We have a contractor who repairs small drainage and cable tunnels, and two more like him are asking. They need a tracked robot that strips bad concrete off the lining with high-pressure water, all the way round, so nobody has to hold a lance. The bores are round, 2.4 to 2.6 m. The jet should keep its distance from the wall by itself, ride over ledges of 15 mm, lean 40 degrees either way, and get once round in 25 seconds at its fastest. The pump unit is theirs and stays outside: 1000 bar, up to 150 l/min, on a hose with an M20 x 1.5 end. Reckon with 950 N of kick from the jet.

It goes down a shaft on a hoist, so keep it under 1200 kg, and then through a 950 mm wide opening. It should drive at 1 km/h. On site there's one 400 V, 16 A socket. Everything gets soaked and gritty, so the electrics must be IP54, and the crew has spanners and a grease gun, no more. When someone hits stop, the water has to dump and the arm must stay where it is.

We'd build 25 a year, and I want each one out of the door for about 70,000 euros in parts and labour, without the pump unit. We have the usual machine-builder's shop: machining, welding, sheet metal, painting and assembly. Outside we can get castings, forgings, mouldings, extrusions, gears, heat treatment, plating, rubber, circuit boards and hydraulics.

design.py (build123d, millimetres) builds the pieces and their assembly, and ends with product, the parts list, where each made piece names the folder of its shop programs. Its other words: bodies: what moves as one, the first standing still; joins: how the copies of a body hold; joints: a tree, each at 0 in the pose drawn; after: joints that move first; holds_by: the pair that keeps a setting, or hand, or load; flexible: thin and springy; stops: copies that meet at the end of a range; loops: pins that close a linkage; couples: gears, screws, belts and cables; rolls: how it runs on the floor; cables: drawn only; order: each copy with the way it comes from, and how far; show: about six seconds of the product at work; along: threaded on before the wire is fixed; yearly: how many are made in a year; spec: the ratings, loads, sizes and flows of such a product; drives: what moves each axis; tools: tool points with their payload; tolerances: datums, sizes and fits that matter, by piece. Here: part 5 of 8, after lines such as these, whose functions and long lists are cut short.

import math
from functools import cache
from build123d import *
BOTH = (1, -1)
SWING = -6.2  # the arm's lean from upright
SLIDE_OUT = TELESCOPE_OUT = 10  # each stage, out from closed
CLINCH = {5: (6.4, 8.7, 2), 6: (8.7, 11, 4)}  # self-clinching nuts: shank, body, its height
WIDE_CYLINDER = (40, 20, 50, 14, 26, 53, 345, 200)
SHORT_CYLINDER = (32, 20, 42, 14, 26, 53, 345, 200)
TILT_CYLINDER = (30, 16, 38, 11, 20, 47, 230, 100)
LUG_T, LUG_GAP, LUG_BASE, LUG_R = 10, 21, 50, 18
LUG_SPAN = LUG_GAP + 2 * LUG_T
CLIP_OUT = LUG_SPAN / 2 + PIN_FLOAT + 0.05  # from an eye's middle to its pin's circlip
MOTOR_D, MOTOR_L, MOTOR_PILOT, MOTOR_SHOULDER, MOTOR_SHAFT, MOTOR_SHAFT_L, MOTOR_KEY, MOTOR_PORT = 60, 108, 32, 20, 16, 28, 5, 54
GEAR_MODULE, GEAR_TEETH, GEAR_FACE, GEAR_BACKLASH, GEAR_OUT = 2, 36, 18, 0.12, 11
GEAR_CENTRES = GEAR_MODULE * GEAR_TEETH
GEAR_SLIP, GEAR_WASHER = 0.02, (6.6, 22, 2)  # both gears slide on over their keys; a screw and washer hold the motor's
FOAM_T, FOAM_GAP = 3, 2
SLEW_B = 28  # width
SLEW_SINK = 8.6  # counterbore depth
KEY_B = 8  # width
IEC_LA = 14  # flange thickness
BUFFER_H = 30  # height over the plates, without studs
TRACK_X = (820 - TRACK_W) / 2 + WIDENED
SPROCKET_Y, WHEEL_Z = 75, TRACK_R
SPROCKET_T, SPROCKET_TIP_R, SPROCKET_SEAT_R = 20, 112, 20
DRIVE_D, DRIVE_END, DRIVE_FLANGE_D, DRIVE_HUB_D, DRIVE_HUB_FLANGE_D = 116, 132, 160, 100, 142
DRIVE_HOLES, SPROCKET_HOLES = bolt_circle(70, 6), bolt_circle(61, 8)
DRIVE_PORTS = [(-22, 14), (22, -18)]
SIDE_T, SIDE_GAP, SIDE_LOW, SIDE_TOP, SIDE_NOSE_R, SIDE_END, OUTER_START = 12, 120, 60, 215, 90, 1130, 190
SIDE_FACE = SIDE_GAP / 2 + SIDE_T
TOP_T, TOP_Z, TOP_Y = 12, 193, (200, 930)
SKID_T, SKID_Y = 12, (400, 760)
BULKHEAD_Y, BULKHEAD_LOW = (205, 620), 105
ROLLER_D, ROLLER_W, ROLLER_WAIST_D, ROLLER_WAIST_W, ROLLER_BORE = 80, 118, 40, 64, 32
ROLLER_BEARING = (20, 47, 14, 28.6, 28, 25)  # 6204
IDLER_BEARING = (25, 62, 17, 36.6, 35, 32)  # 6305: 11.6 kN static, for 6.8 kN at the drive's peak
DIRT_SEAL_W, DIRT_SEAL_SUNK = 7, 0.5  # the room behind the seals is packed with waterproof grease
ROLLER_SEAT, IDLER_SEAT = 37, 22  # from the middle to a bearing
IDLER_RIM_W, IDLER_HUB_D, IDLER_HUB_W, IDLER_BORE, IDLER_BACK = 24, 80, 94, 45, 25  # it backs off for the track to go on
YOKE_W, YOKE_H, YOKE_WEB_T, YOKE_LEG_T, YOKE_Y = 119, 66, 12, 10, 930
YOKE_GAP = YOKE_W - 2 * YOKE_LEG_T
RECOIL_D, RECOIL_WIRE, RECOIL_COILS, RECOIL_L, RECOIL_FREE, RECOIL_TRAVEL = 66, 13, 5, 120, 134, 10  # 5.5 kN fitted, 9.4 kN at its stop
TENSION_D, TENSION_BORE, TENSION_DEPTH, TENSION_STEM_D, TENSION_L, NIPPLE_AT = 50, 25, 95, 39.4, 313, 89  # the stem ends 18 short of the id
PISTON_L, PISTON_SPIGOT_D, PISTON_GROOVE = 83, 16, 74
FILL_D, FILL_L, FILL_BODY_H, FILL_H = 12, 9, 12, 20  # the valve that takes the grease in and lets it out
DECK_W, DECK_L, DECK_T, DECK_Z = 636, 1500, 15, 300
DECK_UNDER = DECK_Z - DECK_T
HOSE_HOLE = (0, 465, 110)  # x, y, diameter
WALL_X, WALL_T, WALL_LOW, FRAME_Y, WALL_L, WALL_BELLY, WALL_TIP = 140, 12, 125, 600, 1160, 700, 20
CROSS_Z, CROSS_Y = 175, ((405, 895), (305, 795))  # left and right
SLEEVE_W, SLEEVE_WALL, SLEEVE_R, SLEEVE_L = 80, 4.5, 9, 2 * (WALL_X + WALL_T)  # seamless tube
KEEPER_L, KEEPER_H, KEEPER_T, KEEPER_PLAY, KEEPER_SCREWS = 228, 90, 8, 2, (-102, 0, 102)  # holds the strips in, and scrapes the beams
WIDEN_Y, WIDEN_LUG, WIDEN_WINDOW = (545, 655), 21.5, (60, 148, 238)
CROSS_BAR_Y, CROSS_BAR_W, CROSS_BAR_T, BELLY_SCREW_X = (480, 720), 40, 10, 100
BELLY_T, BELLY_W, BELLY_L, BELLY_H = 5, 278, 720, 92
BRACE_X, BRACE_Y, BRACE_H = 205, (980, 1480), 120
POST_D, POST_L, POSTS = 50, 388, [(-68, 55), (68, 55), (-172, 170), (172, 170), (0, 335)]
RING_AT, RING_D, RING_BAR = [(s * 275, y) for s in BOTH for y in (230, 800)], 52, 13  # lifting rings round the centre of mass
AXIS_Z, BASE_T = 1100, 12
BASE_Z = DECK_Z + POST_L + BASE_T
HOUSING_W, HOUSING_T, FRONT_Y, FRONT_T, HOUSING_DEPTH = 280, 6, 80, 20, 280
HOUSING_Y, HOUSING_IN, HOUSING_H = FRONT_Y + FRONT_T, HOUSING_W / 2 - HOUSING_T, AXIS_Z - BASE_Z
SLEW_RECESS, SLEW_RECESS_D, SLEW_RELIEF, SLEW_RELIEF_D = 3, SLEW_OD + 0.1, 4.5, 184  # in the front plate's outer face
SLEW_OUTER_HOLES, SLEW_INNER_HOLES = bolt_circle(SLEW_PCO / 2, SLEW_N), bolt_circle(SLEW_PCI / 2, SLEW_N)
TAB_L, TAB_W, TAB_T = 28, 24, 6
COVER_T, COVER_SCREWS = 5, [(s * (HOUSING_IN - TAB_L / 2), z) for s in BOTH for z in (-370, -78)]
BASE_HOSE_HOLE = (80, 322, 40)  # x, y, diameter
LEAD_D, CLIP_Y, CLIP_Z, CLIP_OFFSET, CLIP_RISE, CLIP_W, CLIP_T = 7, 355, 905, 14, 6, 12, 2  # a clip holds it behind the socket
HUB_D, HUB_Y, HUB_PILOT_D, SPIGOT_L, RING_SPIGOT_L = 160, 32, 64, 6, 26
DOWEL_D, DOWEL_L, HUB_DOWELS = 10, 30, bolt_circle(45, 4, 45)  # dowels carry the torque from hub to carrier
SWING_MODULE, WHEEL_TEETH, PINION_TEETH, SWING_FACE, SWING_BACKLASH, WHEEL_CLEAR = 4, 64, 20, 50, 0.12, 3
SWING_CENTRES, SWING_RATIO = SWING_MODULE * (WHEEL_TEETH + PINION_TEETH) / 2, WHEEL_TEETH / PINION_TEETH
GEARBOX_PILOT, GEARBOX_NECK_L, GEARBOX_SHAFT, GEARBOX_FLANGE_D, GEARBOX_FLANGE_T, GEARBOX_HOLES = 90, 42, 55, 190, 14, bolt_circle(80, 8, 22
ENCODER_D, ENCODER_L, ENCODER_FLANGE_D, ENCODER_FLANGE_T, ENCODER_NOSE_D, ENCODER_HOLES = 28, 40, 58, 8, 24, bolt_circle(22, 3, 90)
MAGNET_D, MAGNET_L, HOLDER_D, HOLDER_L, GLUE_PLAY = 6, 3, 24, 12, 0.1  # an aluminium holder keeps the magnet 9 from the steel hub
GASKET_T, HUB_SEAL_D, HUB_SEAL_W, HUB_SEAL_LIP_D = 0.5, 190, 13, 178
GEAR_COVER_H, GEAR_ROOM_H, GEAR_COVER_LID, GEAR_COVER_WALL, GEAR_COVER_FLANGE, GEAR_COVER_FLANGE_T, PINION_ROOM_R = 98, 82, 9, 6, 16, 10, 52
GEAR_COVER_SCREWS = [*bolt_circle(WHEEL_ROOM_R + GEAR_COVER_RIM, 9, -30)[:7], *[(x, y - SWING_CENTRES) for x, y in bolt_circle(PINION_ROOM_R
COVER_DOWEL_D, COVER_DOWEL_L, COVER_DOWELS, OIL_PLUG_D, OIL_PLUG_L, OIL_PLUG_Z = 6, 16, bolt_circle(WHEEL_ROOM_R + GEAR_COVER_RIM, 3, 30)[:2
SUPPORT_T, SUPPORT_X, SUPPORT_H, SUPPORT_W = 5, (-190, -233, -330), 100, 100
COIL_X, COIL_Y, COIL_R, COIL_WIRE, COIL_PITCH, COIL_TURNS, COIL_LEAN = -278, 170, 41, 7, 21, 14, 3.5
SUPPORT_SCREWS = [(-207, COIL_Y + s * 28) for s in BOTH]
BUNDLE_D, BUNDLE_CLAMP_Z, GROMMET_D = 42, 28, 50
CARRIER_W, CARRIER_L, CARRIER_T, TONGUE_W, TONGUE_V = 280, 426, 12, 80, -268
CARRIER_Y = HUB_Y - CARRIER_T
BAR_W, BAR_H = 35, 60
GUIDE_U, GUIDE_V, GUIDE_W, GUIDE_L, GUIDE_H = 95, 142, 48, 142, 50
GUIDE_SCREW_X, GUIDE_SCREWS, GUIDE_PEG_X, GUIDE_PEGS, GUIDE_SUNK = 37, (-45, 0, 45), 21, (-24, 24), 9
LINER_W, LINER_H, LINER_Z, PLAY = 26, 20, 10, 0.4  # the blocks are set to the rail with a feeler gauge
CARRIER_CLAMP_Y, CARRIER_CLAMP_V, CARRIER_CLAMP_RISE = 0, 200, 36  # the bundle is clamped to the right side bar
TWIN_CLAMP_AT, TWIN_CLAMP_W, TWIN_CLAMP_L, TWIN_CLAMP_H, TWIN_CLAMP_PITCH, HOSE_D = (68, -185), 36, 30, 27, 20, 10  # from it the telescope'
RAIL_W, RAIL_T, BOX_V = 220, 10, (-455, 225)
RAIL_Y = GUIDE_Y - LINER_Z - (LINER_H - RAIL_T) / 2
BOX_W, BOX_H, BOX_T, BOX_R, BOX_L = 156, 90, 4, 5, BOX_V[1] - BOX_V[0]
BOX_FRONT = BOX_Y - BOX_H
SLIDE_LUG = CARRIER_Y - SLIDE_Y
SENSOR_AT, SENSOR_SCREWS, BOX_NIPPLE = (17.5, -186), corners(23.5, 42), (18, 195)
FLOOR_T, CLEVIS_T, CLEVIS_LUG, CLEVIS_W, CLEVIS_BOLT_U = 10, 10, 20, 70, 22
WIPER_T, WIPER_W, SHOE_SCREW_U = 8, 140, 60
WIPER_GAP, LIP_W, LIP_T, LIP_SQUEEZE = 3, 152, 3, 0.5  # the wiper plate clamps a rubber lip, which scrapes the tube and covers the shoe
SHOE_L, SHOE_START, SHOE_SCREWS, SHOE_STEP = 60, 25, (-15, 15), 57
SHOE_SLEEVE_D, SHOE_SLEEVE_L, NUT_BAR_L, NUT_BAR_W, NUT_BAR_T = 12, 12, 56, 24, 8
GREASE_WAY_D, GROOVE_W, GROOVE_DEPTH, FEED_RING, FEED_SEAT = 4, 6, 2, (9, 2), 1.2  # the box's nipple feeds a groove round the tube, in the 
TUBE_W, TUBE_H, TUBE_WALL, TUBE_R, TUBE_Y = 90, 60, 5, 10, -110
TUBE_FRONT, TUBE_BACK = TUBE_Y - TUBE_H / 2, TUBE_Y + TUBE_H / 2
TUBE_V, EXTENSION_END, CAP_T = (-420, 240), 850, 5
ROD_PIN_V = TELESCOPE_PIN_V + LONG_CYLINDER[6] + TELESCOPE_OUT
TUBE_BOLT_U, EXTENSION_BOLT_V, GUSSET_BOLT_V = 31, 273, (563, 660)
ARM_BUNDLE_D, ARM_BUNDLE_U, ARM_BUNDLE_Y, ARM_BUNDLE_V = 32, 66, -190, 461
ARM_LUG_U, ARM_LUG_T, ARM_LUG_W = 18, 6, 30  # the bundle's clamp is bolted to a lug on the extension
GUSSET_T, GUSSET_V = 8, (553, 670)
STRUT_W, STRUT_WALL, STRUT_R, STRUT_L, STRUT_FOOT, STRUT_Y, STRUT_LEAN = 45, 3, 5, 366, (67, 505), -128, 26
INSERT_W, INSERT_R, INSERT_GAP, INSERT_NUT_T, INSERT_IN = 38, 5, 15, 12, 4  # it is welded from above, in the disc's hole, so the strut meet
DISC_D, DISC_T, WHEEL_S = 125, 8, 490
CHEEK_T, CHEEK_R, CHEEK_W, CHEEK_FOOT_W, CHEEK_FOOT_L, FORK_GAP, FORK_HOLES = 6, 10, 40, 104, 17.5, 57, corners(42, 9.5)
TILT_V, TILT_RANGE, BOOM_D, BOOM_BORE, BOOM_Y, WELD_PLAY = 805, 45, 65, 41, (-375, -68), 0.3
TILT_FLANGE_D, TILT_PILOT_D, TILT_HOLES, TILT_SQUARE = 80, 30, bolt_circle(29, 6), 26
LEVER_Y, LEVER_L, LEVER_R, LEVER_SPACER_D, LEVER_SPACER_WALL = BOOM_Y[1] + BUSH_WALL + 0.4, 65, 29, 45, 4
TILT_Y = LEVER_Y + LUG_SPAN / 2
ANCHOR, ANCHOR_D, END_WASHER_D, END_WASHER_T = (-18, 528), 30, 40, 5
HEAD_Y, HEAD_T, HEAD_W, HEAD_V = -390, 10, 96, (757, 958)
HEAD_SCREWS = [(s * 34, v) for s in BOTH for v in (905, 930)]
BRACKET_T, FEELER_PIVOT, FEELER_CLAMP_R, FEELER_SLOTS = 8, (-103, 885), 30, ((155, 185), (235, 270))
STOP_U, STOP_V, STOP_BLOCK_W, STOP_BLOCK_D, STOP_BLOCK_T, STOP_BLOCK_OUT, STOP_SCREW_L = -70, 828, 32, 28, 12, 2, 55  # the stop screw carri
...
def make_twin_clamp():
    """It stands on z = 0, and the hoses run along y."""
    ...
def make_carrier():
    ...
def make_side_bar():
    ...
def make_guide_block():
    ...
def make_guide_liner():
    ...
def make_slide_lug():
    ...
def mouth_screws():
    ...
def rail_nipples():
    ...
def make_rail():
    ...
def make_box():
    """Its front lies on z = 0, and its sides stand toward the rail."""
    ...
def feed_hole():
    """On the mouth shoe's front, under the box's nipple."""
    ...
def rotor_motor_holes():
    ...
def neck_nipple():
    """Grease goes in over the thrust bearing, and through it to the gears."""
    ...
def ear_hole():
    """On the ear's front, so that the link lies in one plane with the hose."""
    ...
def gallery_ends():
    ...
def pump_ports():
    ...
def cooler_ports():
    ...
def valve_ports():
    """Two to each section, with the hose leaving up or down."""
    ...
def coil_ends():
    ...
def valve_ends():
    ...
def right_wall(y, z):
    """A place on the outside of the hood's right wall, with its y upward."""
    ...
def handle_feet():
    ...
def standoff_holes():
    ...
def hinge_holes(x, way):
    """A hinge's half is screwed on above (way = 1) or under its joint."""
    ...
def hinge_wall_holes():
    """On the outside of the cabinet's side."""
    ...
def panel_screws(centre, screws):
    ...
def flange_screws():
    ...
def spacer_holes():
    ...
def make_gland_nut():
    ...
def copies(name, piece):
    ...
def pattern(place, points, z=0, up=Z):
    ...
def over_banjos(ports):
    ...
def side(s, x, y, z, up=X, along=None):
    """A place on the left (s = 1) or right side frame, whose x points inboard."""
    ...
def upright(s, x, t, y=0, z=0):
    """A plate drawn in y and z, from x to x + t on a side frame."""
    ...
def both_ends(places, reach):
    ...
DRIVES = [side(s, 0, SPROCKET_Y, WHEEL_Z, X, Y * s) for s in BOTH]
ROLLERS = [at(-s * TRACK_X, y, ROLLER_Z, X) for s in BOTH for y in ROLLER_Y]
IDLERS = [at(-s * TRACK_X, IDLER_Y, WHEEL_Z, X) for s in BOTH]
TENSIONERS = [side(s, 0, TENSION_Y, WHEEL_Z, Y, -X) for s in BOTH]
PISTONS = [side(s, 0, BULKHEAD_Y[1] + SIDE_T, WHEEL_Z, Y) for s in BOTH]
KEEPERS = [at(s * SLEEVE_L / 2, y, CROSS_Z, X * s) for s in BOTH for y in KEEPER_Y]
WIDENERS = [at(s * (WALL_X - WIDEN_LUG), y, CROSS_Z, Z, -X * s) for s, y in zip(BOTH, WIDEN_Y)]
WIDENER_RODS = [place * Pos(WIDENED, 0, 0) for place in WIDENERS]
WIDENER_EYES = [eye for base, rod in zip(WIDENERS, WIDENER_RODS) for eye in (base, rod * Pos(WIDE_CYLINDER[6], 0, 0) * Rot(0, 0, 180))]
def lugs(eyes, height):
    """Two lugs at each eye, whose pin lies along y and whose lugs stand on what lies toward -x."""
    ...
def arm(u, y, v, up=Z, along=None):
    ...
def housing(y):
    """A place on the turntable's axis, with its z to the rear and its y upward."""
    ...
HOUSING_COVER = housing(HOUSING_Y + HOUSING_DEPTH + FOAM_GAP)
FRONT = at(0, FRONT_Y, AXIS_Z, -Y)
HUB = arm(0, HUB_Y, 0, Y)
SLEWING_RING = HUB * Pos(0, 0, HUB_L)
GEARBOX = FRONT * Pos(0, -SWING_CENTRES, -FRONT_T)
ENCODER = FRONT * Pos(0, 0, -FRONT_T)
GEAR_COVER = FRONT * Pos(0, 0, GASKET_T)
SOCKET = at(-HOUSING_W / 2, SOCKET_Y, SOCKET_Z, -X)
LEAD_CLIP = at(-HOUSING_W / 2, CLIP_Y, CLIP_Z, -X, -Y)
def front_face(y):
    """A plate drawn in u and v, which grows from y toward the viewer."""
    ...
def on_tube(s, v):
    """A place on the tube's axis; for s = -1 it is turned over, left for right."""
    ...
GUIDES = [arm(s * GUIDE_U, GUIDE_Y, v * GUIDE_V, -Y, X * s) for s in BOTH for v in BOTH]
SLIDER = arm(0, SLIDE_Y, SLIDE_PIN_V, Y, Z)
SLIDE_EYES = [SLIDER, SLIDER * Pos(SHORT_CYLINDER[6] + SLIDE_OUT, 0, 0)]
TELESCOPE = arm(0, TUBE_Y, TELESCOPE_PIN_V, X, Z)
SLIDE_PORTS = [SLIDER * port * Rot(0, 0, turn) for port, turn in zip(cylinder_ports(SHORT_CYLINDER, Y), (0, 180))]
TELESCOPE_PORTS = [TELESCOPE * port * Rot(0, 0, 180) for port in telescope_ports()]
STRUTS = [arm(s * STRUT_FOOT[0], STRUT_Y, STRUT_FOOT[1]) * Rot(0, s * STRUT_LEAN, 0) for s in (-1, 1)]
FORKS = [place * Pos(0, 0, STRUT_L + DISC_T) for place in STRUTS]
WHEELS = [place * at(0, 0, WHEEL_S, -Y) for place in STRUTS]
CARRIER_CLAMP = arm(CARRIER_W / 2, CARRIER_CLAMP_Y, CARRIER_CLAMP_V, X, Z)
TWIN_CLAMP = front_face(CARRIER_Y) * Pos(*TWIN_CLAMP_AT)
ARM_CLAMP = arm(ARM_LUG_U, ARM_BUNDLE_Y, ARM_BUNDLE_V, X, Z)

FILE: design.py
MOUTH_SHOE, WIPER_V = on_tube(1, BOX_V[1] - SHOE_L / 2), BOX_V[1] + LIP_T - LIP_SQUEEZE


def tilt_axis(y, up=Y):
    return arm(0, y, TILT_V, up)


def spindle(v, up=Z):
    """A place on the spindle's axis, with its x toward the motor."""
    return arm(0, SPINDLE_Y, v, up, Y)


HEAD = arm(0, SPINDLE_Y, 0)
TILT_LINE = Vector(-LEVER_L - ANCHOR[0], 0, TILT_V - ANCHOR[1])
TILTER = arm(ANCHOR[0], TILT_Y, ANCHOR[1], TILT_LINE.normalized().cross(Y), TILT_LINE.normalized())
TILT_OUT = TILT_LINE.length - TILT_CYLINDER[6]
TILT_PORTS = [TILTER * port for port in cylinder_ports(TILT_CYLINDER)]
ROTOR_MOTOR = HEAD * Pos(0, GEAR_CENTRES, ROTOR_MOTOR_V)
ROTOR_SHAFT = ROTOR_MOTOR * Rot(0, 0, 180 / GEAR_TEETH - 90)
RESTRAINT_LINK = HEAD * ear_hole() * Rot(0, 0, LINK_LEAN - 90)
HOSE_STAND = HEAD * Pos(0, 0, STAND_V)
FEELER = arm(FEELER_AT[0], HEAD_Y + BRACKET_T + FEELER_ARM_T, FEELER_AT[1], Y)
NOZZLE_BAR = HEAD * Pos(0, 0, NOZZLE_BAR_V)


def pack(y, up=-Y):
    """A place on the motor's axis."""
    return at(0, y, PACK_Z, up)


def cabinet(y):
    """The middle of the cabinet, seen from the rear."""
    return at(0, y, DECK_Z + HOOD_H / 2, Y, -X)


MOTOR = pack(PACK_Y) * Rot(0, 0, 90)
BELL = pack(PACK_Y - STAND_PLATE_T)
PUMP = BELL * Pos(0, 0, BELL_L)
VALVES = at(0, VALVE_Y, VALVE_Z, -Y)
VALVE_PORTS = [VALVES * port for port in valve_ports()]
COOLER = at(*COOLER_AT, DECK_Z) * Rot(0, 0, -math.degrees(HOOD_TAPER))
HATCH = Pos(0, HOOD_Y, DECK_Z) * right_wall(HATCH_Y, HATCH_Z)
HANDLES = [at(0, y, DECK_Z + HOOD_H) for y in HANDLE_Y]
TANK_BOSSES = [at(*DRAIN_AT, TANK_Z, -Z, -Y), *[at(x, TANK_Y[0] - TANK_T, TANK_Z + z, -Y) for x, z in (SUCTION_AT, RETURN_AT, LEVEL_AT)], at(*FILLER_AT, TANK_Z + TANK_H + TANK_T)]
DRAIN, SUCTION, RETURN, LEVEL, FILLER = [place * Pos(0, 0, BOSS_H) for place in TANK_BOSSES]
HAND_HOLE = at(TANK_W / 2, HAND_HOLE_Y, TANK_Z + HAND_HOLE_Z, X)
BACK_WALL, PANEL = cabinet(CABINET_Y + SHEET_T), cabinet(DECK_L)
BOARD = BACK_WALL * Pos(*BOARD_AT, STANDOFF_L - SHEET_T)
HINGES = [PANEL * at(HINGE_X, z, HINGE_T, -Y) for z in HINGE_Z]
LATCH_PLACES = pattern(PANEL, LATCHES)
BREAKER_RAIL = PANEL * Pos(*WINDOW_AT, -SHEET_T - SPACER_L - 1)
LOOM_CLIPS = [*[PANEL * Pos(x, z, -SHEET_T) * Rot(0, 0, turn) * Rot(180, 0, 0) for x, z, turn in DOOR_CLIPS], *[BACK_WALL * Pos(x, z) * Rot(0, 0, turn) for x, z, turn in WALL_CLIPS]]
# The seats of the earth tags, bare of powder: inside the door, outside and inside the back wall, and on the deck
DOOR_EARTH, OUTER_EARTH = [wall * at(*EARTH_AT, -SHEET_T - CLINCH[6][2], -Z, -Y) for wall in (PANEL, BACK_WALL)]
INNER_EARTH, DECK_EARTH = BACK_WALL * at(*EARTH_AT, 0, Z, -Y), at(*DECK_EARTH_AT, DECK_Z)
EARTH_STACKS = [DOOR_EARTH * Pos(0, 0, 2 * TAG_T), OUTER_EARTH * Pos(0, 0, TAG_T), INNER_EARTH * Pos(0, 0, TAG_T)]


PLACES = {
    "Deck": [at(0, 0, DECK_UNDER)],
    "Deck grommet": [at(*HOSE_HOLE[:2], DECK_Z)],
    "Frame wall": [at(-s * (WALL_X + WALL_T), FRAME_Y, 0, X * s, Y * s) for s in BOTH],
    "Tail brace": [at(s * BRACE_X - WALL_T / 2, 0, 0, X) for s in BOTH],
    "Lifting ring": pattern(WORLD, RING_AT, DECK_Z),
    "Sleeve": [at(-SLEEVE_L / 2, y, CROSS_Z, X) for pair in CROSS_Y for y in pair],
    "Wear strip": [Pos(0, y, CROSS_Z) * Rot(90 * k, 0, 0) * Pos(0, 0, SLEEVE_WALL - SLEEVE_W / 2) for pair in CROSS_Y for y in pair for k in range(4)],
    "Keeper": KEEPERS,
    "Keeper screw": [place * Pos(x, 0, KEEPER_T) for place in KEEPERS for x in KEEPER_SCREWS],
    "Cross bar": [at(0, y, WALL_LOW) for y in CROSS_BAR_Y],
    "Wall lug": lugs(WIDENER_EYES[0::2], WIDEN_LUG),
    "Belly guard": [at(0, FRAME_Y, WALL_LOW - BELLY_T)],
    "Belly screw": [at(x * BELLY_SCREW_X, y, WALL_LOW - BELLY_T, -Z) for x in BOTH for y in CROSS_BAR_Y],
    "Inner plate": [upright(s, SIDE_GAP / 2, SIDE_T) for s in BOTH],
    "Outer plate": [upright(s, -SIDE_FACE, SIDE_T) for s in BOTH],
    "Top plate": [at(-s * TRACK_X, TOP_Y[0], TOP_Z) for s in BOTH],
    "Skid": [upright(s, -SKID_T / 2, SKID_T, SKID_Y[0], TOP_Z + TOP_T) for s in BOTH],
    "Bulkhead": [at(-s * TRACK_X, y + SIDE_T, 0, -Y) for s in BOTH for y in BULKHEAD_Y],
    "Drive guard": [place * Pos(0, 0, SIDE_FACE) for place in DRIVES],
    "Slide beam": [side(s, SIDE_FACE, y, CROSS_Z) for s, pair in zip(BOTH, CROSS_Y) for y in pair],
    "Side frame lug": lugs(WIDENER_EYES[1::2], WIDEN_LUG),
    "Track": [at(-s * TRACK_X, SPROCKET_Y, WHEEL_Z, X) for s in BOTH],
    "Travel drive": DRIVES,
    "Travel drive hub": DRIVES,
    "Drive screw": [p for place in DRIVES for p in pattern(place, DRIVE_HOLES, SIDE_FACE)],
    "Drive elbow": [port * Rot(0, 0, 90) for place in DRIVES for port in pattern(place, DRIVE_PORTS, DRIVE_END)],
    "Sprocket": [upright(s, -SPROCKET_T / 2, SPROCKET_T, SPROCKET_Y, WHEEL_Z) for s in BOTH],
    "Sprocket screw": [p for place in DRIVES for p in pattern(place, SPROCKET_HOLES, -SPROCKET_T / 2, -Z)],
    "Roller": ROLLERS,
    "Roller axle": ROLLERS,
    "Roller bearing outer ring": both_ends(ROLLERS, ROLLER_SEAT),
    "Roller bearing inner ring": both_ends(ROLLERS, ROLLER_SEAT),
    "Roller spacer": both_ends(ROLLERS, ROLLER_SEAT + ROLLER_BEARING[2]),
    "Roller seal": [place * Rot(180, 0, 0) for place in both_ends(ROLLERS, ROLLER_W / 2 - DIRT_SEAL_SUNK)],
    "Roller bolt": both_ends(ROLLERS, SIDE_FACE),
    "Idler": IDLERS,
    "Idler axle": IDLERS,
    "Idler bearing outer ring": both_ends(IDLERS, IDLER_SEAT),
    "Idler bearing inner ring": both_ends(IDLERS, IDLER_SEAT),
    "Idler spacer": both_ends(IDLERS, IDLER_SEAT + IDLER_BEARING[2]),
    "Idler seal": [place * Rot(180, 0, 0) for place in both_ends(IDLERS, IDLER_HUB_W / 2 - DIRT_SEAL_SUNK)],
    "Slipper": both_ends(IDLERS, YOKE_W / 2),
    "Idler screw": both_ends(IDLERS, YOKE_W / 2 + SIDE_T),
    "Yoke web": [side(s, 0, YOKE_Y, WHEEL_Z, Y) for s in BOTH],
    "Yoke leg": both_ends(IDLERS, YOKE_GAP / 2),
    "Recoil spring": [side(s, 0, YOKE_Y - RECOIL_L, WHEEL_Z, Y) for s in BOTH],
    "Recoil nut": [side(s, 0, YOKE_Y + YOKE_WEB_T, WHEEL_Z, Y) for s in BOTH],
    "Tension cylinder": TENSIONERS,
    "Tension valve": [place * at(TENSION_D / 2, 0, NIPPLE_AT, X, -Z) for place in TENSIONERS],
    "Tension nipple": [place * at(TENSION_D / 2 + FILL_H, 0, NIPPLE_AT, X) for place in TENSIONERS],
    "Tension piston": PISTONS,
    "Piston seal": [place * Pos(0, 0, PISTON_GROOVE) for place in PISTONS],
    "Widening barrel": WIDENERS,
    "Widening rod": WIDENER_RODS,
    "Widening elbow": [place * port * Rot(0, 0, turn) for place in WIDENERS for port, turn in zip(cylinder_ports(WIDE_CYLINDER), (0, 180))],
    "Widening pin": [at(*(eye.position + Y * s * LUG_SPAN / 2), Y * s) for eye, s in zip(WIDENER_EYES, (1, 1, -1, -1))],
    "Widening circlip": [at(*(eye.position - Y * s * CLIP_OUT), -Y * s) for eye, s in zip(WIDENER_EYES, (1, 1, -1, -1))],
    "Post": [at(x, y, DECK_Z) for x, y in POSTS],
    "Post foot bolt": [at(x, y, DECK_UNDER, -Z) for x, y in POSTS],
    "Base plate": [at(0, 0, BASE_Z - BASE_T)],
    "Post head bolt": [at(x, y, BASE_Z) for x, y in POSTS],
    "Front plate": [FRONT],
    "Housing shell": [housing(HOUSING_Y)],
    "Housing tab": pattern(HOUSING_COVER, COVER_SCREWS, -TAB_T),
    "Housing gasket": [housing(HOUSING_Y + HOUSING_DEPTH)],
    "Housing cover": [HOUSING_COVER],
    "Housing cover screw": pattern(HOUSING_COVER, COVER_SCREWS, COVER_T),
    "Base grommet": [at(*BASE_HOSE_HOLE[:2], BASE_Z)],
    "Hub seal": [GEAR_COVER * at(0, 0, GEAR_COVER_H, -Z)],
    "Slewing bearing outer ring": [FRONT * Pos(0, 0, -SLEW_RECESS)],
    "Slewing bearing inner ring": [SLEWING_RING],
    "Slewing bearing screw": pattern(FRONT, SLEW_OUTER_HOLES, SLEW_B - SLEW_RECESS - SLEW_SINK),
    "Hub": [HUB],
    "Hub dowel": pattern(HUB, HUB_DOWELS, DOWEL_L - CARRIER_T, -Z),
    "Magnet holder": [SLEWING_RING * Pos(0, 0, RING_SPIGOT_L - HOLDER_L)],
    "Encoder magnet": [SLEWING_RING * Pos(0, 0, RING_SPIGOT_L - MAGNET_L)],
    "Swing gearbox": [GEARBOX],
    "Swing pinion": [GEARBOX * Rot(0, 0, 180 / PINION_TEETH + SWING_RATIO * SWING)],
    "Gearbox screw": pattern(GEARBOX, GEARBOX_HOLES, -GEARBOX_FLANGE_T, -Z),
    "Gear cover dowel": pattern(FRONT, COVER_DOWELS, -COVER_DOWEL_L / 2),
    "Gear cover gasket": [FRONT],
    "Gear cover": [GEAR_COVER],
    "Gear cover screw": pattern(GEAR_COVER, GEAR_COVER_SCREWS, GEAR_COVER_FLANGE_T),
    "Gear cover vent": [GEAR_COVER * gear_cover_ports()[0]],
    "Gear cover plug": [GEAR_COVER * gear_cover_ports()[1]],
    "Gear cover nipple": [GEAR_COVER * gear_cover_ports()[2]],
    "Swing elbow": [GEARBOX * port for port in gearbox_ports()],
    "Swing encoder": [ENCODER],
    "Encoder screw": pattern(ENCODER, ENCODER_HOLES, -ENCODER_FLANGE_T, -Z),
    "Encoder socket": [SOCKET],
    "Socket nut": [SOCKET * at(0, 0, -HOUSING_T, -Z)],
    "Lead clip": [LEAD_CLIP],
    "Lead clip screw": [LEAD_CLIP * Pos(0, 0, CLIP_T)],
    "Hose support": [at(0, COIL_Y, BASE_Z)],
    "Hose support screw": [at(x, y, BASE_Z + SUPPORT_T) for x, y in SUPPORT_SCREWS],
    "Hose grommet": [at(COIL_X, COIL_Y, BASE_Z + SUPPORT_H)],
    "Hose coil": [Pos(COIL_X, COIL_Y + COIL_R, BASE_Z + SUPPORT_H + COIL_WIRE / 2) * Rot(0, -COIL_LEAN, 0) * at(0, -COIL_R, 0, Z, Y)],
    "Bundle clamp": [at(SUPPORT_X[1] - SUPPORT_T / 2, COIL_Y, BASE_Z + BUNDLE_CLAMP_Z, -X, Z)],
    "Bundle clamp screw": [at(SUPPORT_X[1] + SUPPORT_T / 2, COIL_Y, BASE_Z + BUNDLE_CLAMP_Z, X)],
    "Carrier": [front_face(HUB_Y)],
    "Carrier screw": pattern(front_face(CARRIER_Y), SLEW_INNER_HOLES),
    "Side bar": [arm(s * (CARRIER_W - BAR_W) / 2, CARRIER_Y, 0, -Y, X * s) for s in BOTH],
    "Carrier lug": lugs([SLIDE_EYES[0] * Rot(0, 90, 0)], SLIDE_LUG),
    "Carrier clamp": [CARRIER_CLAMP],
    "Carrier clamp screw": [CARRIER_CLAMP * at(0, 0, -BAR_W, -Z)],
    "Twin clamp": [TWIN_CLAMP],
    "Twin clamp screw": [TWIN_CLAMP * Pos(0, 0, TWIN_CLAMP_H)],
    "Guide block": GUIDES,
    "Guide liner": [place * Pos(0, 0, LINER_Z) for place in GUIDES],
    "Guide screw": [place * Pos(GUIDE_SCREW_X, v, GUIDE_H - GUIDE_SUNK) for place in GUIDES for v in GUIDE_SCREWS],
    "Liner peg": [place * Pos(GUIDE_PEG_X, v, GUIDE_H - 1) for place in GUIDES for v in GUIDE_PEGS],
    "Slide barrel": [SLIDER],
    "Slide rod": [SLIDER * Pos(SLIDE_OUT, 0, 0)],
    "Slide banjo": SLIDE_PORTS,
    "Slide burst valve": over_banjos(SLIDE_PORTS),
    "Slide pin": [eye * at(0, LUG_SPAN / 2, 0, Y) for eye in SLIDE_EYES],
    "Slide circlip": [eye * at(0, -CLIP_OUT, 0, -Y) for eye in SLIDE_EYES],
    "Rail": [front_face(RAIL_Y)],
    "Rail lug": lugs([SLIDE_EYES[1] * Rot(0, -90, 0)], SLIDE_LUG),
    "Box": [front_face(BOX_FRONT)],
    "Box floor": [on_tube(1, BOX_V[0])],
    "Stroke sensor": pattern(front_face(BOX_FRONT + BOX_T), [SENSOR_AT]),
    "Sensor screw": pattern(front_face(BOX_FRONT) * Pos(*SENSOR_AT), SENSOR_SCREWS),
    "Box nipple": pattern(front_face(BOX_FRONT), [BOX_NIPPLE]),
    "Rail nipple": pattern(front_face(RAIL_Y), rail_nipples(), 0, -Z),
    "Clevis base": [on_tube(1, BOX_V[0] + FLOOR_T)],
    "Clevis lug": lugs([TELESCOPE], CLEVIS_LUG),
    "Clevis bolt": [arm(s * CLEVIS_BOLT_U, TUBE_Y, BOX_V[0], -Z) for s in BOTH],
    "Clevis pin": [TELESCOPE * at(0, LUG_SPAN / 2, 0, Y)],
    "Clevis circlip": [TELESCOPE * at(0, -CLIP_OUT, 0, -Y)],
    "Mouth shoe": [MOUTH_SHOE],
    "Feed ring": [MOUTH_SHOE * feed_hole() * Pos(0, 0, (PLAY - FEED_SEAT) / 2)],
    "Mouth shoe screw": pattern(front_face(RAIL_Y), mouth_screws(), 0, -Z),
    "Wiper lip": [on_tube(1, BOX_V[1] - LIP_SQUEEZE / 2)],
    "Wiper": [on_tube(1, WIPER_V)],
    "Wiper screw": [arm(s * SHOE_SCREW_U, TUBE_Y, WIPER_V + WIPER_T) for s in BOTH],
    "Telescope barrel": [TELESCOPE],
    "Telescope rod": [TELESCOPE * Pos(TELESCOPE_OUT, 0, 0)],
    "Telescope banjo": TELESCOPE_PORTS,
    "Telescope burst valve": over_banjos(TELESCOPE_PORTS),
    "Inner tube": [on_tube(1, 0)],
    "Nut bar": [arm(s * (TUBE_W / 2 - TUBE_WALL), TUBE_Y, TUBE_V[0] + SHOE_L / 2, -X * s, Z) for s in BOTH],
    "Plug": [on_tube(1, 0)],
    "Rod pin": [arm(0, TUBE_Y + 27.5, ROD_PIN_V, -Y)],
    "Tail shoe": [on_tube(s, TUBE_V[0] + SHOE_L / 2) for s in BOTH],
    "Tail shoe sleeve": [arm(s * TUBE_W / 2, TUBE_Y, TUBE_V[0] + SHOE_L / 2 + v, X * s) for s in BOTH for v in SHOE_SCREWS],
    "Tail shoe screw": [arm(s * (TUBE_W / 2 + SHOE_SLEEVE_L), TUBE_Y, TUBE_V[0] + SHOE_L / 2 + v, X * s) for s in BOTH for v in SHOE_SCREWS],
    "Extension": [on_tube(1, 0)],
    "Extension cap": [on_tube(1, EXTENSION_END)],
    "Extension bolt": [arm(u * TUBE_BOLT_U, TUBE_Y + s * TUBE_H / 2, EXTENSION_BOLT_V, Y * s) for s in BOTH for u in BOTH],
    "Arm lug": [arm(ARM_LUG_U - ARM_LUG_T, ARM_BUNDLE_Y, ARM_BUNDLE_V, X)],
    "Arm clamp": [ARM_CLAMP],
    "Arm clamp screw": [ARM_CLAMP * at(0, 0, -ARM_LUG_T, -Z)],
    "Gusset": [front_face(TUBE_FRONT)],
    "Gusset bolt": [arm(s * TUBE_BOLT_U, TUBE_FRONT - GUSSET_T, v, -Y) for s in BOTH for v in GUSSET_BOLT_V],
    "Gusset nut": [arm(s * TUBE_BOLT_U, TUBE_BACK, v, Y) for s in BOTH for v in GUSSET_BOLT_V],
    "Strut": STRUTS,
    "Strut cap": [place * Pos(0, 0, -CAP_T) for place in STRUTS],
    "Draw bolt": [place * at(0, 0, -CAP_T, -Z) for place in STRUTS],
    "Insert nut": [place * Pos(0, 0, INSERT_GAP) for place in STRUTS],
    "Insert": [place * Pos(0, 0, INSERT_GAP + INSERT_NUT_T) for place in STRUTS],
    "Fork disc": [place * Pos(0, 0, STRUT_L) for place in STRUTS],
    "Fork cheek": [place * Rot(0, 0, turn) for place in FORKS for turn in (0, 180)],
    "Fork bolt": [p for place in FORKS for p in pattern(place, FORK_HOLES, CHEEK_T)],
    "Fork nut": [p for place in FORKS for p in pattern(place, FORK_HOLES, -DISC_T, -Z)],
    "Wheel tyre": WHEELS,
    "Wheel rim": WHEELS,
    "Wheel sleeve": [place * Pos(0, 0, -FORK_GAP / 2) for place in WHEELS],
    "Wheel bolt": [place * Pos(0, 0, FORK_GAP / 2 + CHEEK_T) for place in WHEELS],
    "Wheel nut": [place * at(0, 0, -FORK_GAP / 2 - CHEEK_T, -Z) for place in WHEELS],
    "Boom": [tilt_axis(BOOM_Y[0])],
    "Boom bush": [tilt_axis(BOOM_Y[0], -Y), tilt_axis(BOOM_Y[1])],
    "Tilt anchor": [arm(ANCHOR[0], TILT_Y - LUG_GAP / 2, ANCHOR[1], -Y)],
    "Anchor circlip": [arm(ANCHOR[0], TILT_Y + LUG_GAP / 2 + 0.05, ANCHOR[1], Y)],
    "Tilt barrel": [TILTER],
    "Tilt rod": [TILTER * Pos(TILT_OUT, 0, 0)],
    "Tilt banjo": TILT_PORTS,
    "Tilt burst valve": over_banjos(TILT_PORTS),
    "Tilt shaft": [tilt_axis(HEAD_Y)],
    "Tilt lever": [tilt_axis(LEVER_Y), tilt_axis(LEVER_Y + LUG_T + LUG_GAP)],
    "Lever spacer": [tilt_axis(LEVER_Y + LUG_T)],
    "Lever pin": [arm(-LEVER_L, LEVER_Y + LUG_SPAN, TILT_V, Y)],
    "Lever circlip": [arm(-LEVER_L, TILT_Y - CLIP_OUT, TILT_V, -Y)],
    "End washer": [tilt_axis(LEVER_Y + LUG_SPAN)],
    "End bolt": [tilt_axis(LEVER_Y + LUG_SPAN + END_WASHER_T)],
    "Head plate": [front_face(HEAD_Y)],
    "Head plate bolt": pattern(tilt_axis(HEAD_Y - HEAD_T, -Y), TILT_HOLES),
    "Feeler bracket": [front_face(HEAD_Y + BRACKET_T)],
    "Case screw": pattern(front_face(HEAD_Y + BRACKET_T), HEAD_SCREWS, 0, -Z),
    "Feeler arm": [front_face(HEAD_Y + BRACKET_T + FEELER_ARM_T)],
    "Feeler bolt": pattern(front_face(HEAD_Y), [FEELER_PIVOT, *FEELER_CLAMPS]),
    "Stop block": [arm(STOP_U, STOP_Y, STOP_V - STOP_BLOCK_T)],
    "Stop nut": [arm(STOP_U, STOP_Y, STOP_V - STOP_BLOCK_T, -Z)],
    "Stop screw": [arm(STOP_U, STOP_Y, HEEL_V - STOP_SCREW_L, -Z)],
    "Feeler axle": [FEELER],
    "Feeler axle bolt": [FEELER * Pos(0, 0, FEELER_W + 2 + FEELER_COLLAR_T)],
    "Feeler nut": [FEELER * at(0, 0, -FEELER_ARM_T, -Z)],
    "Feeler tyre": [FEELER * Pos(0, 0, FEELER_W / 2 + 1)],
    "Feeler centre": [FEELER * Pos(0, 0, FEELER_W / 2 + 1)],
    "Gear case": [HEAD],
    "Rotor motor": [ROTOR_MOTOR],
    "Rotor motor shaft": [ROTOR_SHAFT],
    "Rotor motor screw": pattern(HEAD, rotor_motor_holes(), POCKET_V),

    "Port nipple": [ROTOR_MOTOR * port for port in motor_ports()],
    "Rotor elbow": [ROTOR_MOTOR * at(s * (MOTOR_D / 2 - 1 + NIPPLE_L), 0, -MOTOR_PORT, X * s, -Z) for s in BOTH],
    "Motor gear": [ROTOR_SHAFT * Pos(0, 0, GEAR_OUT)],
    "Gear washer": [ROTOR_SHAFT * Pos(0, 0, GEAR_OUT + GEAR_FACE)],
    "Gear screw": [ROTOR_SHAFT * Pos(0, 0, GEAR_OUT + GEAR_FACE + GEAR_WASHER[2])],
    "Spindle": [spindle(0)],
    "Spindle key": [spindle(0) * key_place(GEAR_SEAT_D, SPINDLE_KEY_V, KEY_B)],
    "Spindle gear": [spindle(GEAR_V)],
    "Spindle bearing cup": [spindle(LOWER_CUP_V)],
    "Spindle bearing cone": [spindle(LOWER_CUP_V)],
    "Thrust bearing cup": [spindle(UPPER_CUP_V, -Z)],
    "Thrust bearing cone": [spindle(UPPER_CUP_V, -Z)],
    "Spindle shim": [spindle(LOWER_CUP_V - SPINDLE_SHIM[2])],
    "Tail seal": [spindle(CUP_RELIEF_V, -Z)],
    "Lid dowel": pattern(HEAD, LID_DOWELS, CASE_V[1] - 7),
    "Case gasket": [HEAD * Pos(0, 0, CASE_V[1])],
    "Case lid": [HEAD * Pos(0, 0, LID_V)],
    "Lid screw": pattern(HEAD, LID_SCREWS, LID_V + LID_T),
    "Lid plug": pattern(HEAD, [LID_PLUG_AT], LID_V + LID_T),
    "Neck": [HEAD],
    "Neck seal": [spindle(NECK_TOP, -Z)],
    "Neck nipple": [HEAD * neck_nipple()],
    "Flinger": [spindle(NECK_TOP)],
    "Seal cartridge": [spindle(CARTRIDGE_V)],
    "Swivel block": [HEAD],
    "Restraint link": [RESTRAINT_LINK],
    "Restraint screw": [RESTRAINT_LINK * Pos(0, 0, LINK_T)],
    "Swivel screw": pattern(HEAD, SWIVEL_HOLES, SWIVEL_V, -Z),
    "Water hose end": [spindle(SWIVEL_V, -Z)],
    "Hose stay": [arm(0, STAY_Y, STAND_V + STAND_T)],
    "Hose stand": [HOSE_STAND],
    "Hose liner": [HOSE_STAND],
    "Hose saddle": [HOSE_STAND],
    "Saddle screw": [HOSE_STAND * at(s * WATER_SCREW, -SADDLE_H, STAND_T / 2, -Y) for s in BOTH],
    "Shroud floor": [HEAD * Pos(0, 0, NECK_FLANGE_V[1])],
    "Shroud wall": [HEAD * Pos(0, 0, NECK_TOP)],
    "Shroud screw": pattern(HEAD, NECK_HOLES, NECK_TOP),
    "Skirt": [HEAD * Pos(0, 0, SKIRT_V[0])],
    "Nozzle bar": [NOZZLE_BAR],
    "Nose ring": [spindle(SPINDLE_V[1])],
    "Nose lock screw": [NOZZLE_BAR * at(0, NOSE_TIP_D / 2 + 8, NOSE_LOCK_Z, Y)],
    "Nozzle": [NOZZLE_BAR * Pos(x, 0, NOZZLE_BAR_H) for x in NOZZLE_X],
    "Gallery plug": [NOZZLE_BAR * end for end in gallery_ends()],
    "Buffer foot": pattern(WORLD, MOUNTS, DECK_Z),
    "Buffer rubber": pattern(WORLD, MOUNTS, DECK_Z),
    "Buffer head": pattern(WORLD, MOUNTS, DECK_Z),
    "Buffer nut": pattern(WORLD, MOUNTS, DECK_UNDER, -Z),
    "Stand foot": [at(0, 0, DECK_Z + BUFFER_H)],
    "Stand plate": [pack(PACK_Y)],
    "Stand rib": [at(s * RIB_X - RIB_T / 2, PACK_Y, STAND_Z, X) for s in BOTH],
    "Stand bolt": pattern(WORLD, MOUNTS, STAND_Z),
    "Motor": [MOTOR],
    "Motor cowl": [MOTOR],
    "Motor shaft": [MOTOR],
    "Coupling": [MOTOR],
    "Bell housing": [BELL],
    "Motor bolt": pattern(BELL, MOTOR_BOLTS, BELL_FLANGE_T),
    "Motor nut": pattern(pack(PACK_Y + IEC_LA, Y), MOTOR_BOLTS),
    "Pump": [PUMP],
    "Pump shaft": [PUMP * Rot(0, 0, 90)],
    "Pump screw": pattern(PUMP, PUMP_HOLES, PUMP_FLANGE_T),
    "Valve bracket": [at(0, VALVE_Y, DECK_Z)],
    "Valve bracket bolt": pattern(WORLD, VALVE_FEET, DECK_Z + VALVE_BRACKET_T),
    "Valve bank": [VALVES],
    "Valve plug": [VALVES * end * Rot(0, 0, turn) for end, turn in zip(coil_ends(), (180, 0) * SECTIONS)],
    "Valve screw": pattern(VALVES, VALVE_SCREWS, -VALVE_BRACKET_T, -Z),
    "Valve banjo": VALVE_PORTS,
    "Banjo bolt": over_banjos(VALVE_PORTS[:-2]),
    "Lock valve": [place * Rot(0, 0, 90 * s) for place, s in zip(over_banjos(VALVE_PORTS[-2:]), BOTH)],
    "Accumulator": [VALVES * ACCUMULATOR_PORT],
    "Cooler": [COOLER],
    "Cooler duct": [COOLER * at(COOLER_W / 2, 0, COOLER_H / 2, X)],
    "Cooler bolt": pattern(WORLD, COOLER_FEET, DECK_Z + 5),
    "Tank leg": pattern(WORLD, TANK_LEGS, DECK_Z),
    "Tank leg bolt": pattern(WORLD, TANK_LEGS, DECK_UNDER, -Z),
    "Tank runner": [at(s * RUNNER_X, 0, TANK_Z - RUNNER_T) for s in BOTH],
    "Tank bolt": pattern(WORLD, TANK_LEGS, TANK_Z),
    "Tank trough": [at(0, 0, TANK_Z)],
    "Tank front": [at(0, TANK_Y[0], TANK_Z, -Y)],
    "Tank back": [at(0, TANK_Y[1] + TANK_T, TANK_Z, -Y)],
    "Tank lid": [at(0, 0, TANK_Z + TANK_H)],
    "Tank boss": TANK_BOSSES,
    "Tank ring": [HAND_HOLE],
    "Strainer": [SUCTION * at(0, 0, -BOSS_H - TANK_T, -Z)],
    "Tank gasket": [HAND_HOLE * Pos(0, 0, HAND_RING_T)],
    "Tank cover": [HAND_HOLE * Pos(0, 0, HAND_RING_T + GASKET_T)],
    "Tank cover screw": pattern(HAND_HOLE, HAND_HOLE_SCREWS, HAND_RING_T + GASKET_T + TANK_T),
    "Drain valve": [DRAIN],
    "Return filter": [RETURN],
    "Level switch": [LEVEL],
    "Breather": [FILLER],
    "Suction cock": [SUCTION],
    "Suction elbow": [PUMP * pump_ports()[0]],
    "Pump elbow": [PUMP * pump_ports()[1]],
    "Valve end elbow": [VALVES * port for port in valve_ends()],
    "Cooler elbow": [COOLER * port for port in cooler_ports()],
    "Filter elbow": [RETURN * FILTER_PORT],
    "Hood left": [at(0, HOOD_Y, DECK_Z)],
    "Hood right": [at(0, HOOD_Y, DECK_Z)],
    "Hood top": [at(0, HOOD_Y, DECK_Z + HOOD_H - SHEET_T)],
    "Hatch nut": pattern(HATCH, HATCH_SCREWS, -SHEET_T, -Z),
    "Hatch": [HATCH],
    "Hatch screw": pattern(HATCH, HATCH_SCREWS, SHEET_T),
    "Hood handle": HANDLES,
    "Handle screw": [screw for place in HANDLES for screw in pattern(place, handle_feet(), -SHEET_T, -Z)],
    "Cleat": [at(x, y, DECK_Z) * Rot(0, 0, -math.copysign(math.degrees(HOOD_TAPER), x)) for x, y in CLEATS],
    "Hood screw": pattern(WORLD, CLEATS, DECK_UNDER, -Z),
    "Cabinet": [cabinet(CABINET_Y)],
    "Cabinet floor": [at(0, 0, DECK_Z)],
    "Cabinet roof": [at(0, 0, DECK_Z + HOOD_H - SHEET_T)],
    "Panel frame": [PANEL * Pos(0, 0, -SHEET_T - FOAM_GAP - SURROUND_T)],
    "Panel gasket": [PANEL * Pos(0, 0, -SHEET_T - FOAM_GAP)],
    "Rail nut": pattern(BACK_WALL, [(x, DIN_Z) for x in DIN_SCREWS], -SHEET_T, -Z),
    "Wall nut": pattern(BACK_WALL, [EARTH_AT, *panel_screws(TRANSFORMER_AT, TRANSFORMER_SCREWS)], -SHEET_T, -Z),
    "Flange nut": pattern(PANEL, flange_screws(), -SHEET_T, -Z),
    "Panel earth nut": pattern(PANEL, [EARTH_AT], -SHEET_T, -Z),
    "Hinge nut": pattern(PANEL, hinge_holes(HINGE_X + HINGE_ON_DOOR, 1), -SHEET_T, -Z) + [cabinet(CABINET_Y) * hole * at(0, 0, -SHEET_T, -Z) for hole in hinge_wall_holes()],
    "Loom stud": [clip * Pos(0, 0, -SHEET_T) for clip in LOOM_CLIPS],
    "Loom clip": LOOM_CLIPS,
    "Loom clip nut": [clip * Pos(0, 0, CLIP_T) for clip in LOOM_CLIPS],
    "Cabinet bolt": pattern(WORLD, CABINET_FEET, DECK_Z + SHEET_T),
    "Mounting rail": [BACK_WALL * Pos(0, DIN_Z, 0)],
    "Mounting rail screw": [BACK_WALL * Pos(x, DIN_Z, 1) for x in DIN_SCREWS],
    **{name: [BACK_WALL * Pos(x, DIN_Z, 0)] for name, (x, *_) in SWITCHGEAR.items()},
    "Board standoff": pattern(BACK_WALL, standoff_holes(), -SHEET_T),
    "Valve board": [BOARD],
    "Board screw": pattern(BOARD, BOARD_HOLES, BOARD_T),
    "Earth screw": [EARTH_STACKS[2] * Pos(0, 0, TOOTHED_T), *pattern(PANEL, [EARTH_AT])],
    "Earth tag": [DOOR_EARTH, DOOR_EARTH * Pos(0, 0, TAG_T) * Rot(0, 0, -90), OUTER_EARTH, INNER_EARTH],
    "Earth washer": EARTH_STACKS,
    "Earth nut": [stack * Pos(0, 0, TOOTHED_T) for stack in EARTH_STACKS[:2]],
    "Deck earth tag": [DECK_EARTH],
    "Deck earth washer": [DECK_EARTH * Pos(0, 0, TAG_T)],
    "Deck earth screw": [DECK_EARTH * Pos(0, 0, TAG_T + TOOTHED_T)],
    "Gland": pattern(BACK_WALL, GLANDS, -SHEET_T, -Z) + pattern(PANEL, [REMOTE_GLAND]),
    "Gland nut": pattern(BACK_WALL, GLANDS) + pattern(PANEL, [REMOTE_GLAND], -SHEET_T, -Z),
    "Transformer": pattern(BACK_WALL, [TRANSFORMER_AT]),
    "Transformer screw": pattern(BACK_WALL, panel_screws(TRANSFORMER_AT, TRANSFORMER_SCREWS), 3),
    "Panel": [cabinet(DECK_L - SHEET_T)],
    "Hinge post": HINGES,
    "Hinge leaf": HINGES,
    "Hinge screw": pattern(PANEL, hinge_holes(HINGE_X + HINGE_ON_DOOR, 1), HINGE_T) + [cabinet(CABINET_Y) * hole * Pos(0, 0, HINGE_T) for hole in hinge_wall_holes()],
    "Latch body": LATCH_PLACES,
    "Latch spindle": LATCH_PLACES,
    "Latch nut": pattern(PANEL, LATCHES, -SHEET_T, -Z),
    "Latch cam": pattern(PANEL, LATCHES, -LATCH_GRIP),
    "Latch screw": pattern(PANEL, LATCHES, -LATCH_GRIP - CAM_T, -Z),
    "Rail spacer": pattern(PANEL, spacer_holes(), -SHEET_T, -Z),
    "Breaker rail": [BREAKER_RAIL],
    "Earth leakage breaker": [BREAKER_RAIL],
    "Spacer screw": pattern(PANEL, spacer_holes()) + [BREAKER_RAIL * at(x, 0, 0, -Z) for x in SPACER_X],
    "Stop button": pattern(PANEL, [STOP_AT]),
    "Reset button": pattern(PANEL, [RESET_AT]),
    "Start button": pattern(PANEL, [START_AT]),
    "Contact block": pattern(PANEL, [STOP_AT, RESET_AT, START_AT], -SHEET_T, -Z),
    "Isolator handle": pattern(PANEL, [ISOLATOR_AT]),
    "Isolator": pattern(PANEL, [ISOLATOR_AT], -SHEET_T, -Z),
    "Speed knob": pattern(PANEL, KNOBS),
    "Speed potentiometer": pattern(PANEL, KNOBS, -SHEET_T, -Z),
    "Pump socket": pattern(PANEL, [PUMP_SOCKET_AT]),
    "Pump socket block": pattern(PANEL, [PUMP_SOCKET_AT], -SHEET_T, -Z),
    "Terminal": pattern(PANEL, [TERMINAL_AT]),
    "Mains inlet": pattern(PANEL, [INLET_AT]),
    "Breaker window": pattern(PANEL, [WINDOW_AT]),
    "Flange screw": pattern(PANEL, flange_screws(), 6),
    "Remote box": pattern(PANEL, [REMOTE_AT]),
    "Eye bolt": [at(*EYE_BOLT_AT, DECK_Z)],
}

if __name__ == "__main__":
    assembly = Compound(children=[
        *copies("Deck", make_deck()),  # Deck
        *copies("Deck grommet", make_grommet(HOSE_HOLE[2], HOSE_HOLE[2] - 8, DECK_T)),  # Deck grommet
        *copies("Frame wall", make_frame_wall()),  # Frame wall
        *copies("Tail brace", make_tail_brace()),  # Tail brace
        *copies("Lifting ring", make_lifting_ring()),  # Lifting ring
        *copies("Sleeve", make_sleeve()),  # Sleeve
        *copies("Wear strip", make_wear_strip()),  # Wear strip
        *copies("Keeper", make_keeper()),  # Keeper
        *copies("Keeper screw", make_fastener(FASTENERS["Keeper screw"])),  # Keeper screw
        *copies("Cross bar", make_cross_bar()),  # Cross bar
        *copies("Wall lug", make_widening_lug()),  # Wall lug
        *copies("Belly guard", make_belly_guard()),  # Belly guard
        *copies("Belly screw", make_fastener(FASTENERS["Belly screw"])),  # Belly screw
        *copies("Inner plate", make_inner_plate()),  # Inner plate
        *copies("Outer plate", make_outer_plate()),  # Outer plate
        *copies("Top plate", make_top_plate()),  # Top plate
        *copies("Skid", make_skid()),  # Skid
        *copies("Bulkhead", make_bulkhead()),  # Bulkhead
        *copies("Drive guard", make_drive_guard()),  # Drive guard
        *copies("Slide beam", make_slide_beam()),  # Slide beam
        *copies("Side frame lug", make_widening_lug()),  # Side frame lug
        *copies("Track", make_track()),  # Track
        *copies("Travel drive", make_drive_case()),  # Travel drive
        *copies("Travel drive hub", make_drive_hub()),  # Travel drive hub
        *copies("Drive screw", make_fastener(FASTENERS["Drive screw"])),  # Drive screw
        *copies("Drive elbow", make_elbow()),  # Drive elbow
        *copies("Sprocket", make_sprocket()),  # Sprocket
        *copies("Sprocket screw", make_fastener(FASTENERS["Sprocket screw"])),  # Sprocket screw
        *copies("Roller", make_roller()),  # Roller
        *copies("Roller axle", make_roller_axle()),  # Roller axle
        *copies("Roller bearing outer ring", make_outer_ring(ROLLER_BEARING)),  # Roller bearing outer ring
        *copies("Roller bearing inner ring", make_inner_ring(ROLLER_BEARING)),  # Roller bearing inner ring
        *copies("Roller spacer", make_roller_spacer()),  # Roller spacer
        *copies("Roller seal", make_dirt_seal(ROLLER_BEARING)),  # Roller seal
        *copies("Roller bolt", make_fastener(FASTENERS["Roller bolt"])),  # Roller bolt
        *copies("Idler", make_idler()),  # Idler
        *copies("Idler axle", make_idler_axle()),  # Idler axle
        *copies("Idler bearing outer ring", make_outer_ring(IDLER_BEARING)),  # Idler bearing outer ring
        *copies("Idler bearing inner ring", make_inner_ring(IDLER_BEARING)),  # Idler bearing inner ring
        *copies("Idler spacer", make_idler_spacer()),  # Idler spacer
        *copies("Idler seal", make_dirt_seal(IDLER_BEARING)),  # Idler seal
        *copies("Slipper", make_slipper()),  # Slipper
        *copies("Idler screw", make_fastener(FASTENERS["Idler screw"])),  # Idler screw
        *copies("Yoke web", make_yoke_web()),  # Yoke web
        *copies("Yoke leg", make_yoke_leg()),  # Yoke leg
        *copies("Recoil spring", make_recoil_spring()),  # Recoil spring
        *copies("Recoil nut", make_fastener(FASTENERS["Recoil nut"])),  # Recoil nut
        *copies("Tension cylinder", make_tension_cylinder()),  # Tension cylinder
        *copies("Tension valve", make_tension_valve()),  # Tension valve
        *copies("Tension nipple", make_grease_nipple()),  # Tension nipple
        *copies("Tension piston", make_tension_piston()),  # Tension piston
        *copies("Piston seal", make_o_ring(20, 3)),  # Piston seal
        *copies("Widening barrel", make_barrel(WIDE_CYLINDER)),  # Widening barrel
        *copies("Widening rod", make_rod(WIDE_CYLINDER)),  # Widening rod
        *copies("Widening elbow", make_elbow()),  # Widening elbow
        *copies("Widening pin", make_cylinder_pin()),  # Widening pin
        *copies("Widening circlip", make_circlip_ring()),  # Widening circlip
        *copies("Post", make_post()),  # Post
        *copies("Post foot bolt", make_fastener(FASTENERS["Post foot bolt"])),  # Post foot bolt
        *copies("Base plate", make_base_plate()),  # Base plate
        *copies("Post head bolt", make_fastener(FASTENERS["Post head bolt"])),  # Post head bolt
        *copies("Front plate", make_front_plate()),  # Front plate
        *copies("Housing shell", make_housing_shell()),  # Housing shell
        *copies("Housing tab", make_tab()),  # Housing tab
        *copies("Housing gasket", make_housing_gasket()),  # Housing gasket
        *copies("Base grommet", make_grommet(BASE_HOSE_HOLE[2], BASE_HOSE_HOLE[2] - 8, BASE_T)),  # Base grommet
        *copies("Housing cover", make_housing_cover()),  # Housing cover
        *copies("Housing cover screw", make_fastener(FASTENERS["Housing cover screw"])),  # Housing cover screw
        *copies("Hub seal", make_shaft_seal(HUB_D, HUB_SEAL_D, HUB_SEAL_W)),  # Hub seal
        *copies("Slewing bearing outer ring", make_slew_outer_ring()),  # Slewing bearing outer ring
        *copies("Slewing bearing inner ring", make_slew_inner_ring()),  # Slewing bearing inner ring
        *copies("Slewing bearing screw", make_fastener(FASTENERS["Slewing bearing screw"])),  # Slewing bearing screw
        *copies("Hub", make_hub()),  # Hub
        *copies("Hub dowel", make_dowel(DOWEL_D, DOWEL_L)),  # Hub dowel
        *copies("Magnet holder", make_magnet_holder()),  # Magnet holder
        *copies("Encoder magnet", make_dowel(MAGNET_D, MAGNET_L)),  # Encoder magnet
        *copies("Swing gearbox", make_gearbox()),  # Swing gearbox
        *copies("Swing pinion", make_gearbox_pinion()),  # Swing pinion
        *copies("Gearbox screw", make_fastener(FASTENERS["Gearbox screw"])),  # Gearbox screw
        *copies("Gear cover dowel", make_dowel(COVER_DOWEL_D, COVER_DOWEL_L)),  # Gear cover dowel
        *copies("Gear cover gasket", make_gear_cover_gasket()),  # Gear cover gasket
        *copies("Gear cover", make_gear_cover()),  # Gear cover
        *copies("Gear cover screw", make_fastener(FASTENERS["Gear cover screw"])),  # Gear cover screw
        *copies("Gear cover vent", make_relief_vent()),  # Gear cover vent
        *copies("Gear cover plug", make_taper_plug(OIL_PLUG_D, OIL_PLUG_L)),  # Gear cover plug
        *copies("Gear cover nipple", make_grease_nipple()),  # Gear cover nipple
        *copies("Swing elbow", make_elbow()),  # Swing elbow
        *copies("Swing encoder", make_encoder()),  # Swing encoder
        *copies("Encoder screw", make_fastener(FASTENERS["Encoder screw"])),  # Encoder screw
        *copies("Encoder socket", make_socket()),  # Encoder socket
        *copies("Socket nut", make_gland_nut()),  # Socket nut
        *copies("Lead clip", make_lead_clip(LEAD_D, CLIP_RISE, CLIP_OFFSET)),  # Lead clip
        *copies("Lead clip screw", make_fastener(FASTENERS["Lead clip screw"])),  # Lead clip screw
        *copies("Hose support", make_hose_support()),  # Hose support
        *copies("Hose support screw", make_fastener(FASTENERS["Hose support screw"])),  # Hose support screw
        *copies("Hose grommet", make_grommet(GROMMET_D, BUNDLE_D + 2, SUPPORT_T)),  # Hose grommet
        *copies("Hose coil", make_hose_coil()),  # Hose coil
        *copies("Bundle clamp", make_bundle_clamp(BUNDLE_D, SUPPORT_X[1] - SUPPORT_T / 2 - COIL_X)),  # Bundle clamp
        *copies("Bundle clamp screw", make_fastener(FASTENERS["Bundle clamp screw"])),  # Bundle clamp screw
        *copies("Carrier", make_carrier()),  # Carrier
        *copies("Carrier screw", make_fastener(FASTENERS["Carrier screw"])),  # Carrier screw
        *copies("Side bar", make_side_bar()),  # Side bar
        *copies("Carrier lug", make_slide_lug()),  # Carrier lug
        *copies("Carrier clamp", make_bundle_clamp(BUNDLE_D, CARRIER_CLAMP_RISE)),  # Carrier clamp
        *copies("Carrier clamp screw", make_fastener(FASTENERS["Carrier clamp screw"])),  # Carrier clamp screw
        *copies("Twin clamp", make_twin_clamp()),  # Twin clamp
        *copies("Twin clamp screw", make_fastener(FASTENERS["Twin clamp screw"])),  # Twin clamp screw
        *copies("Guide block", make_guide_block()),  # Guide block
        *copies("Guide liner", make_guide_liner()),  # Guide liner
        *copies("Guide screw", make_fastener(FASTENERS["Guide screw"])),  # Guide screw
        *copies("Liner peg", make_fastener(FASTENERS["Liner peg"])),  # Liner peg
        *copies("Slide barrel", make_barrel(SHORT_CYLINDER, Y, sensor=True)),  # Slide barrel
        *copies("Slide rod", make_rod(SHORT_CYLINDER)),  # Slide rod
        *copies("Slide banjo", make_banjo()),  # Slide banjo
        *copies("Slide burst valve", make_banjo_bolt()),  # Slide burst valve
        *copies("Slide pin", make_cylinder_pin()),  # Slide pin
        *copies("Slide circlip", make_circlip_ring()),  # Slide circlip
        *copies("Rail", make_rail()),  # Rail
        *copies("Rail lug", make_slide_lug()),  # Rail lug
        *copies("Box", make_box()),  # Box
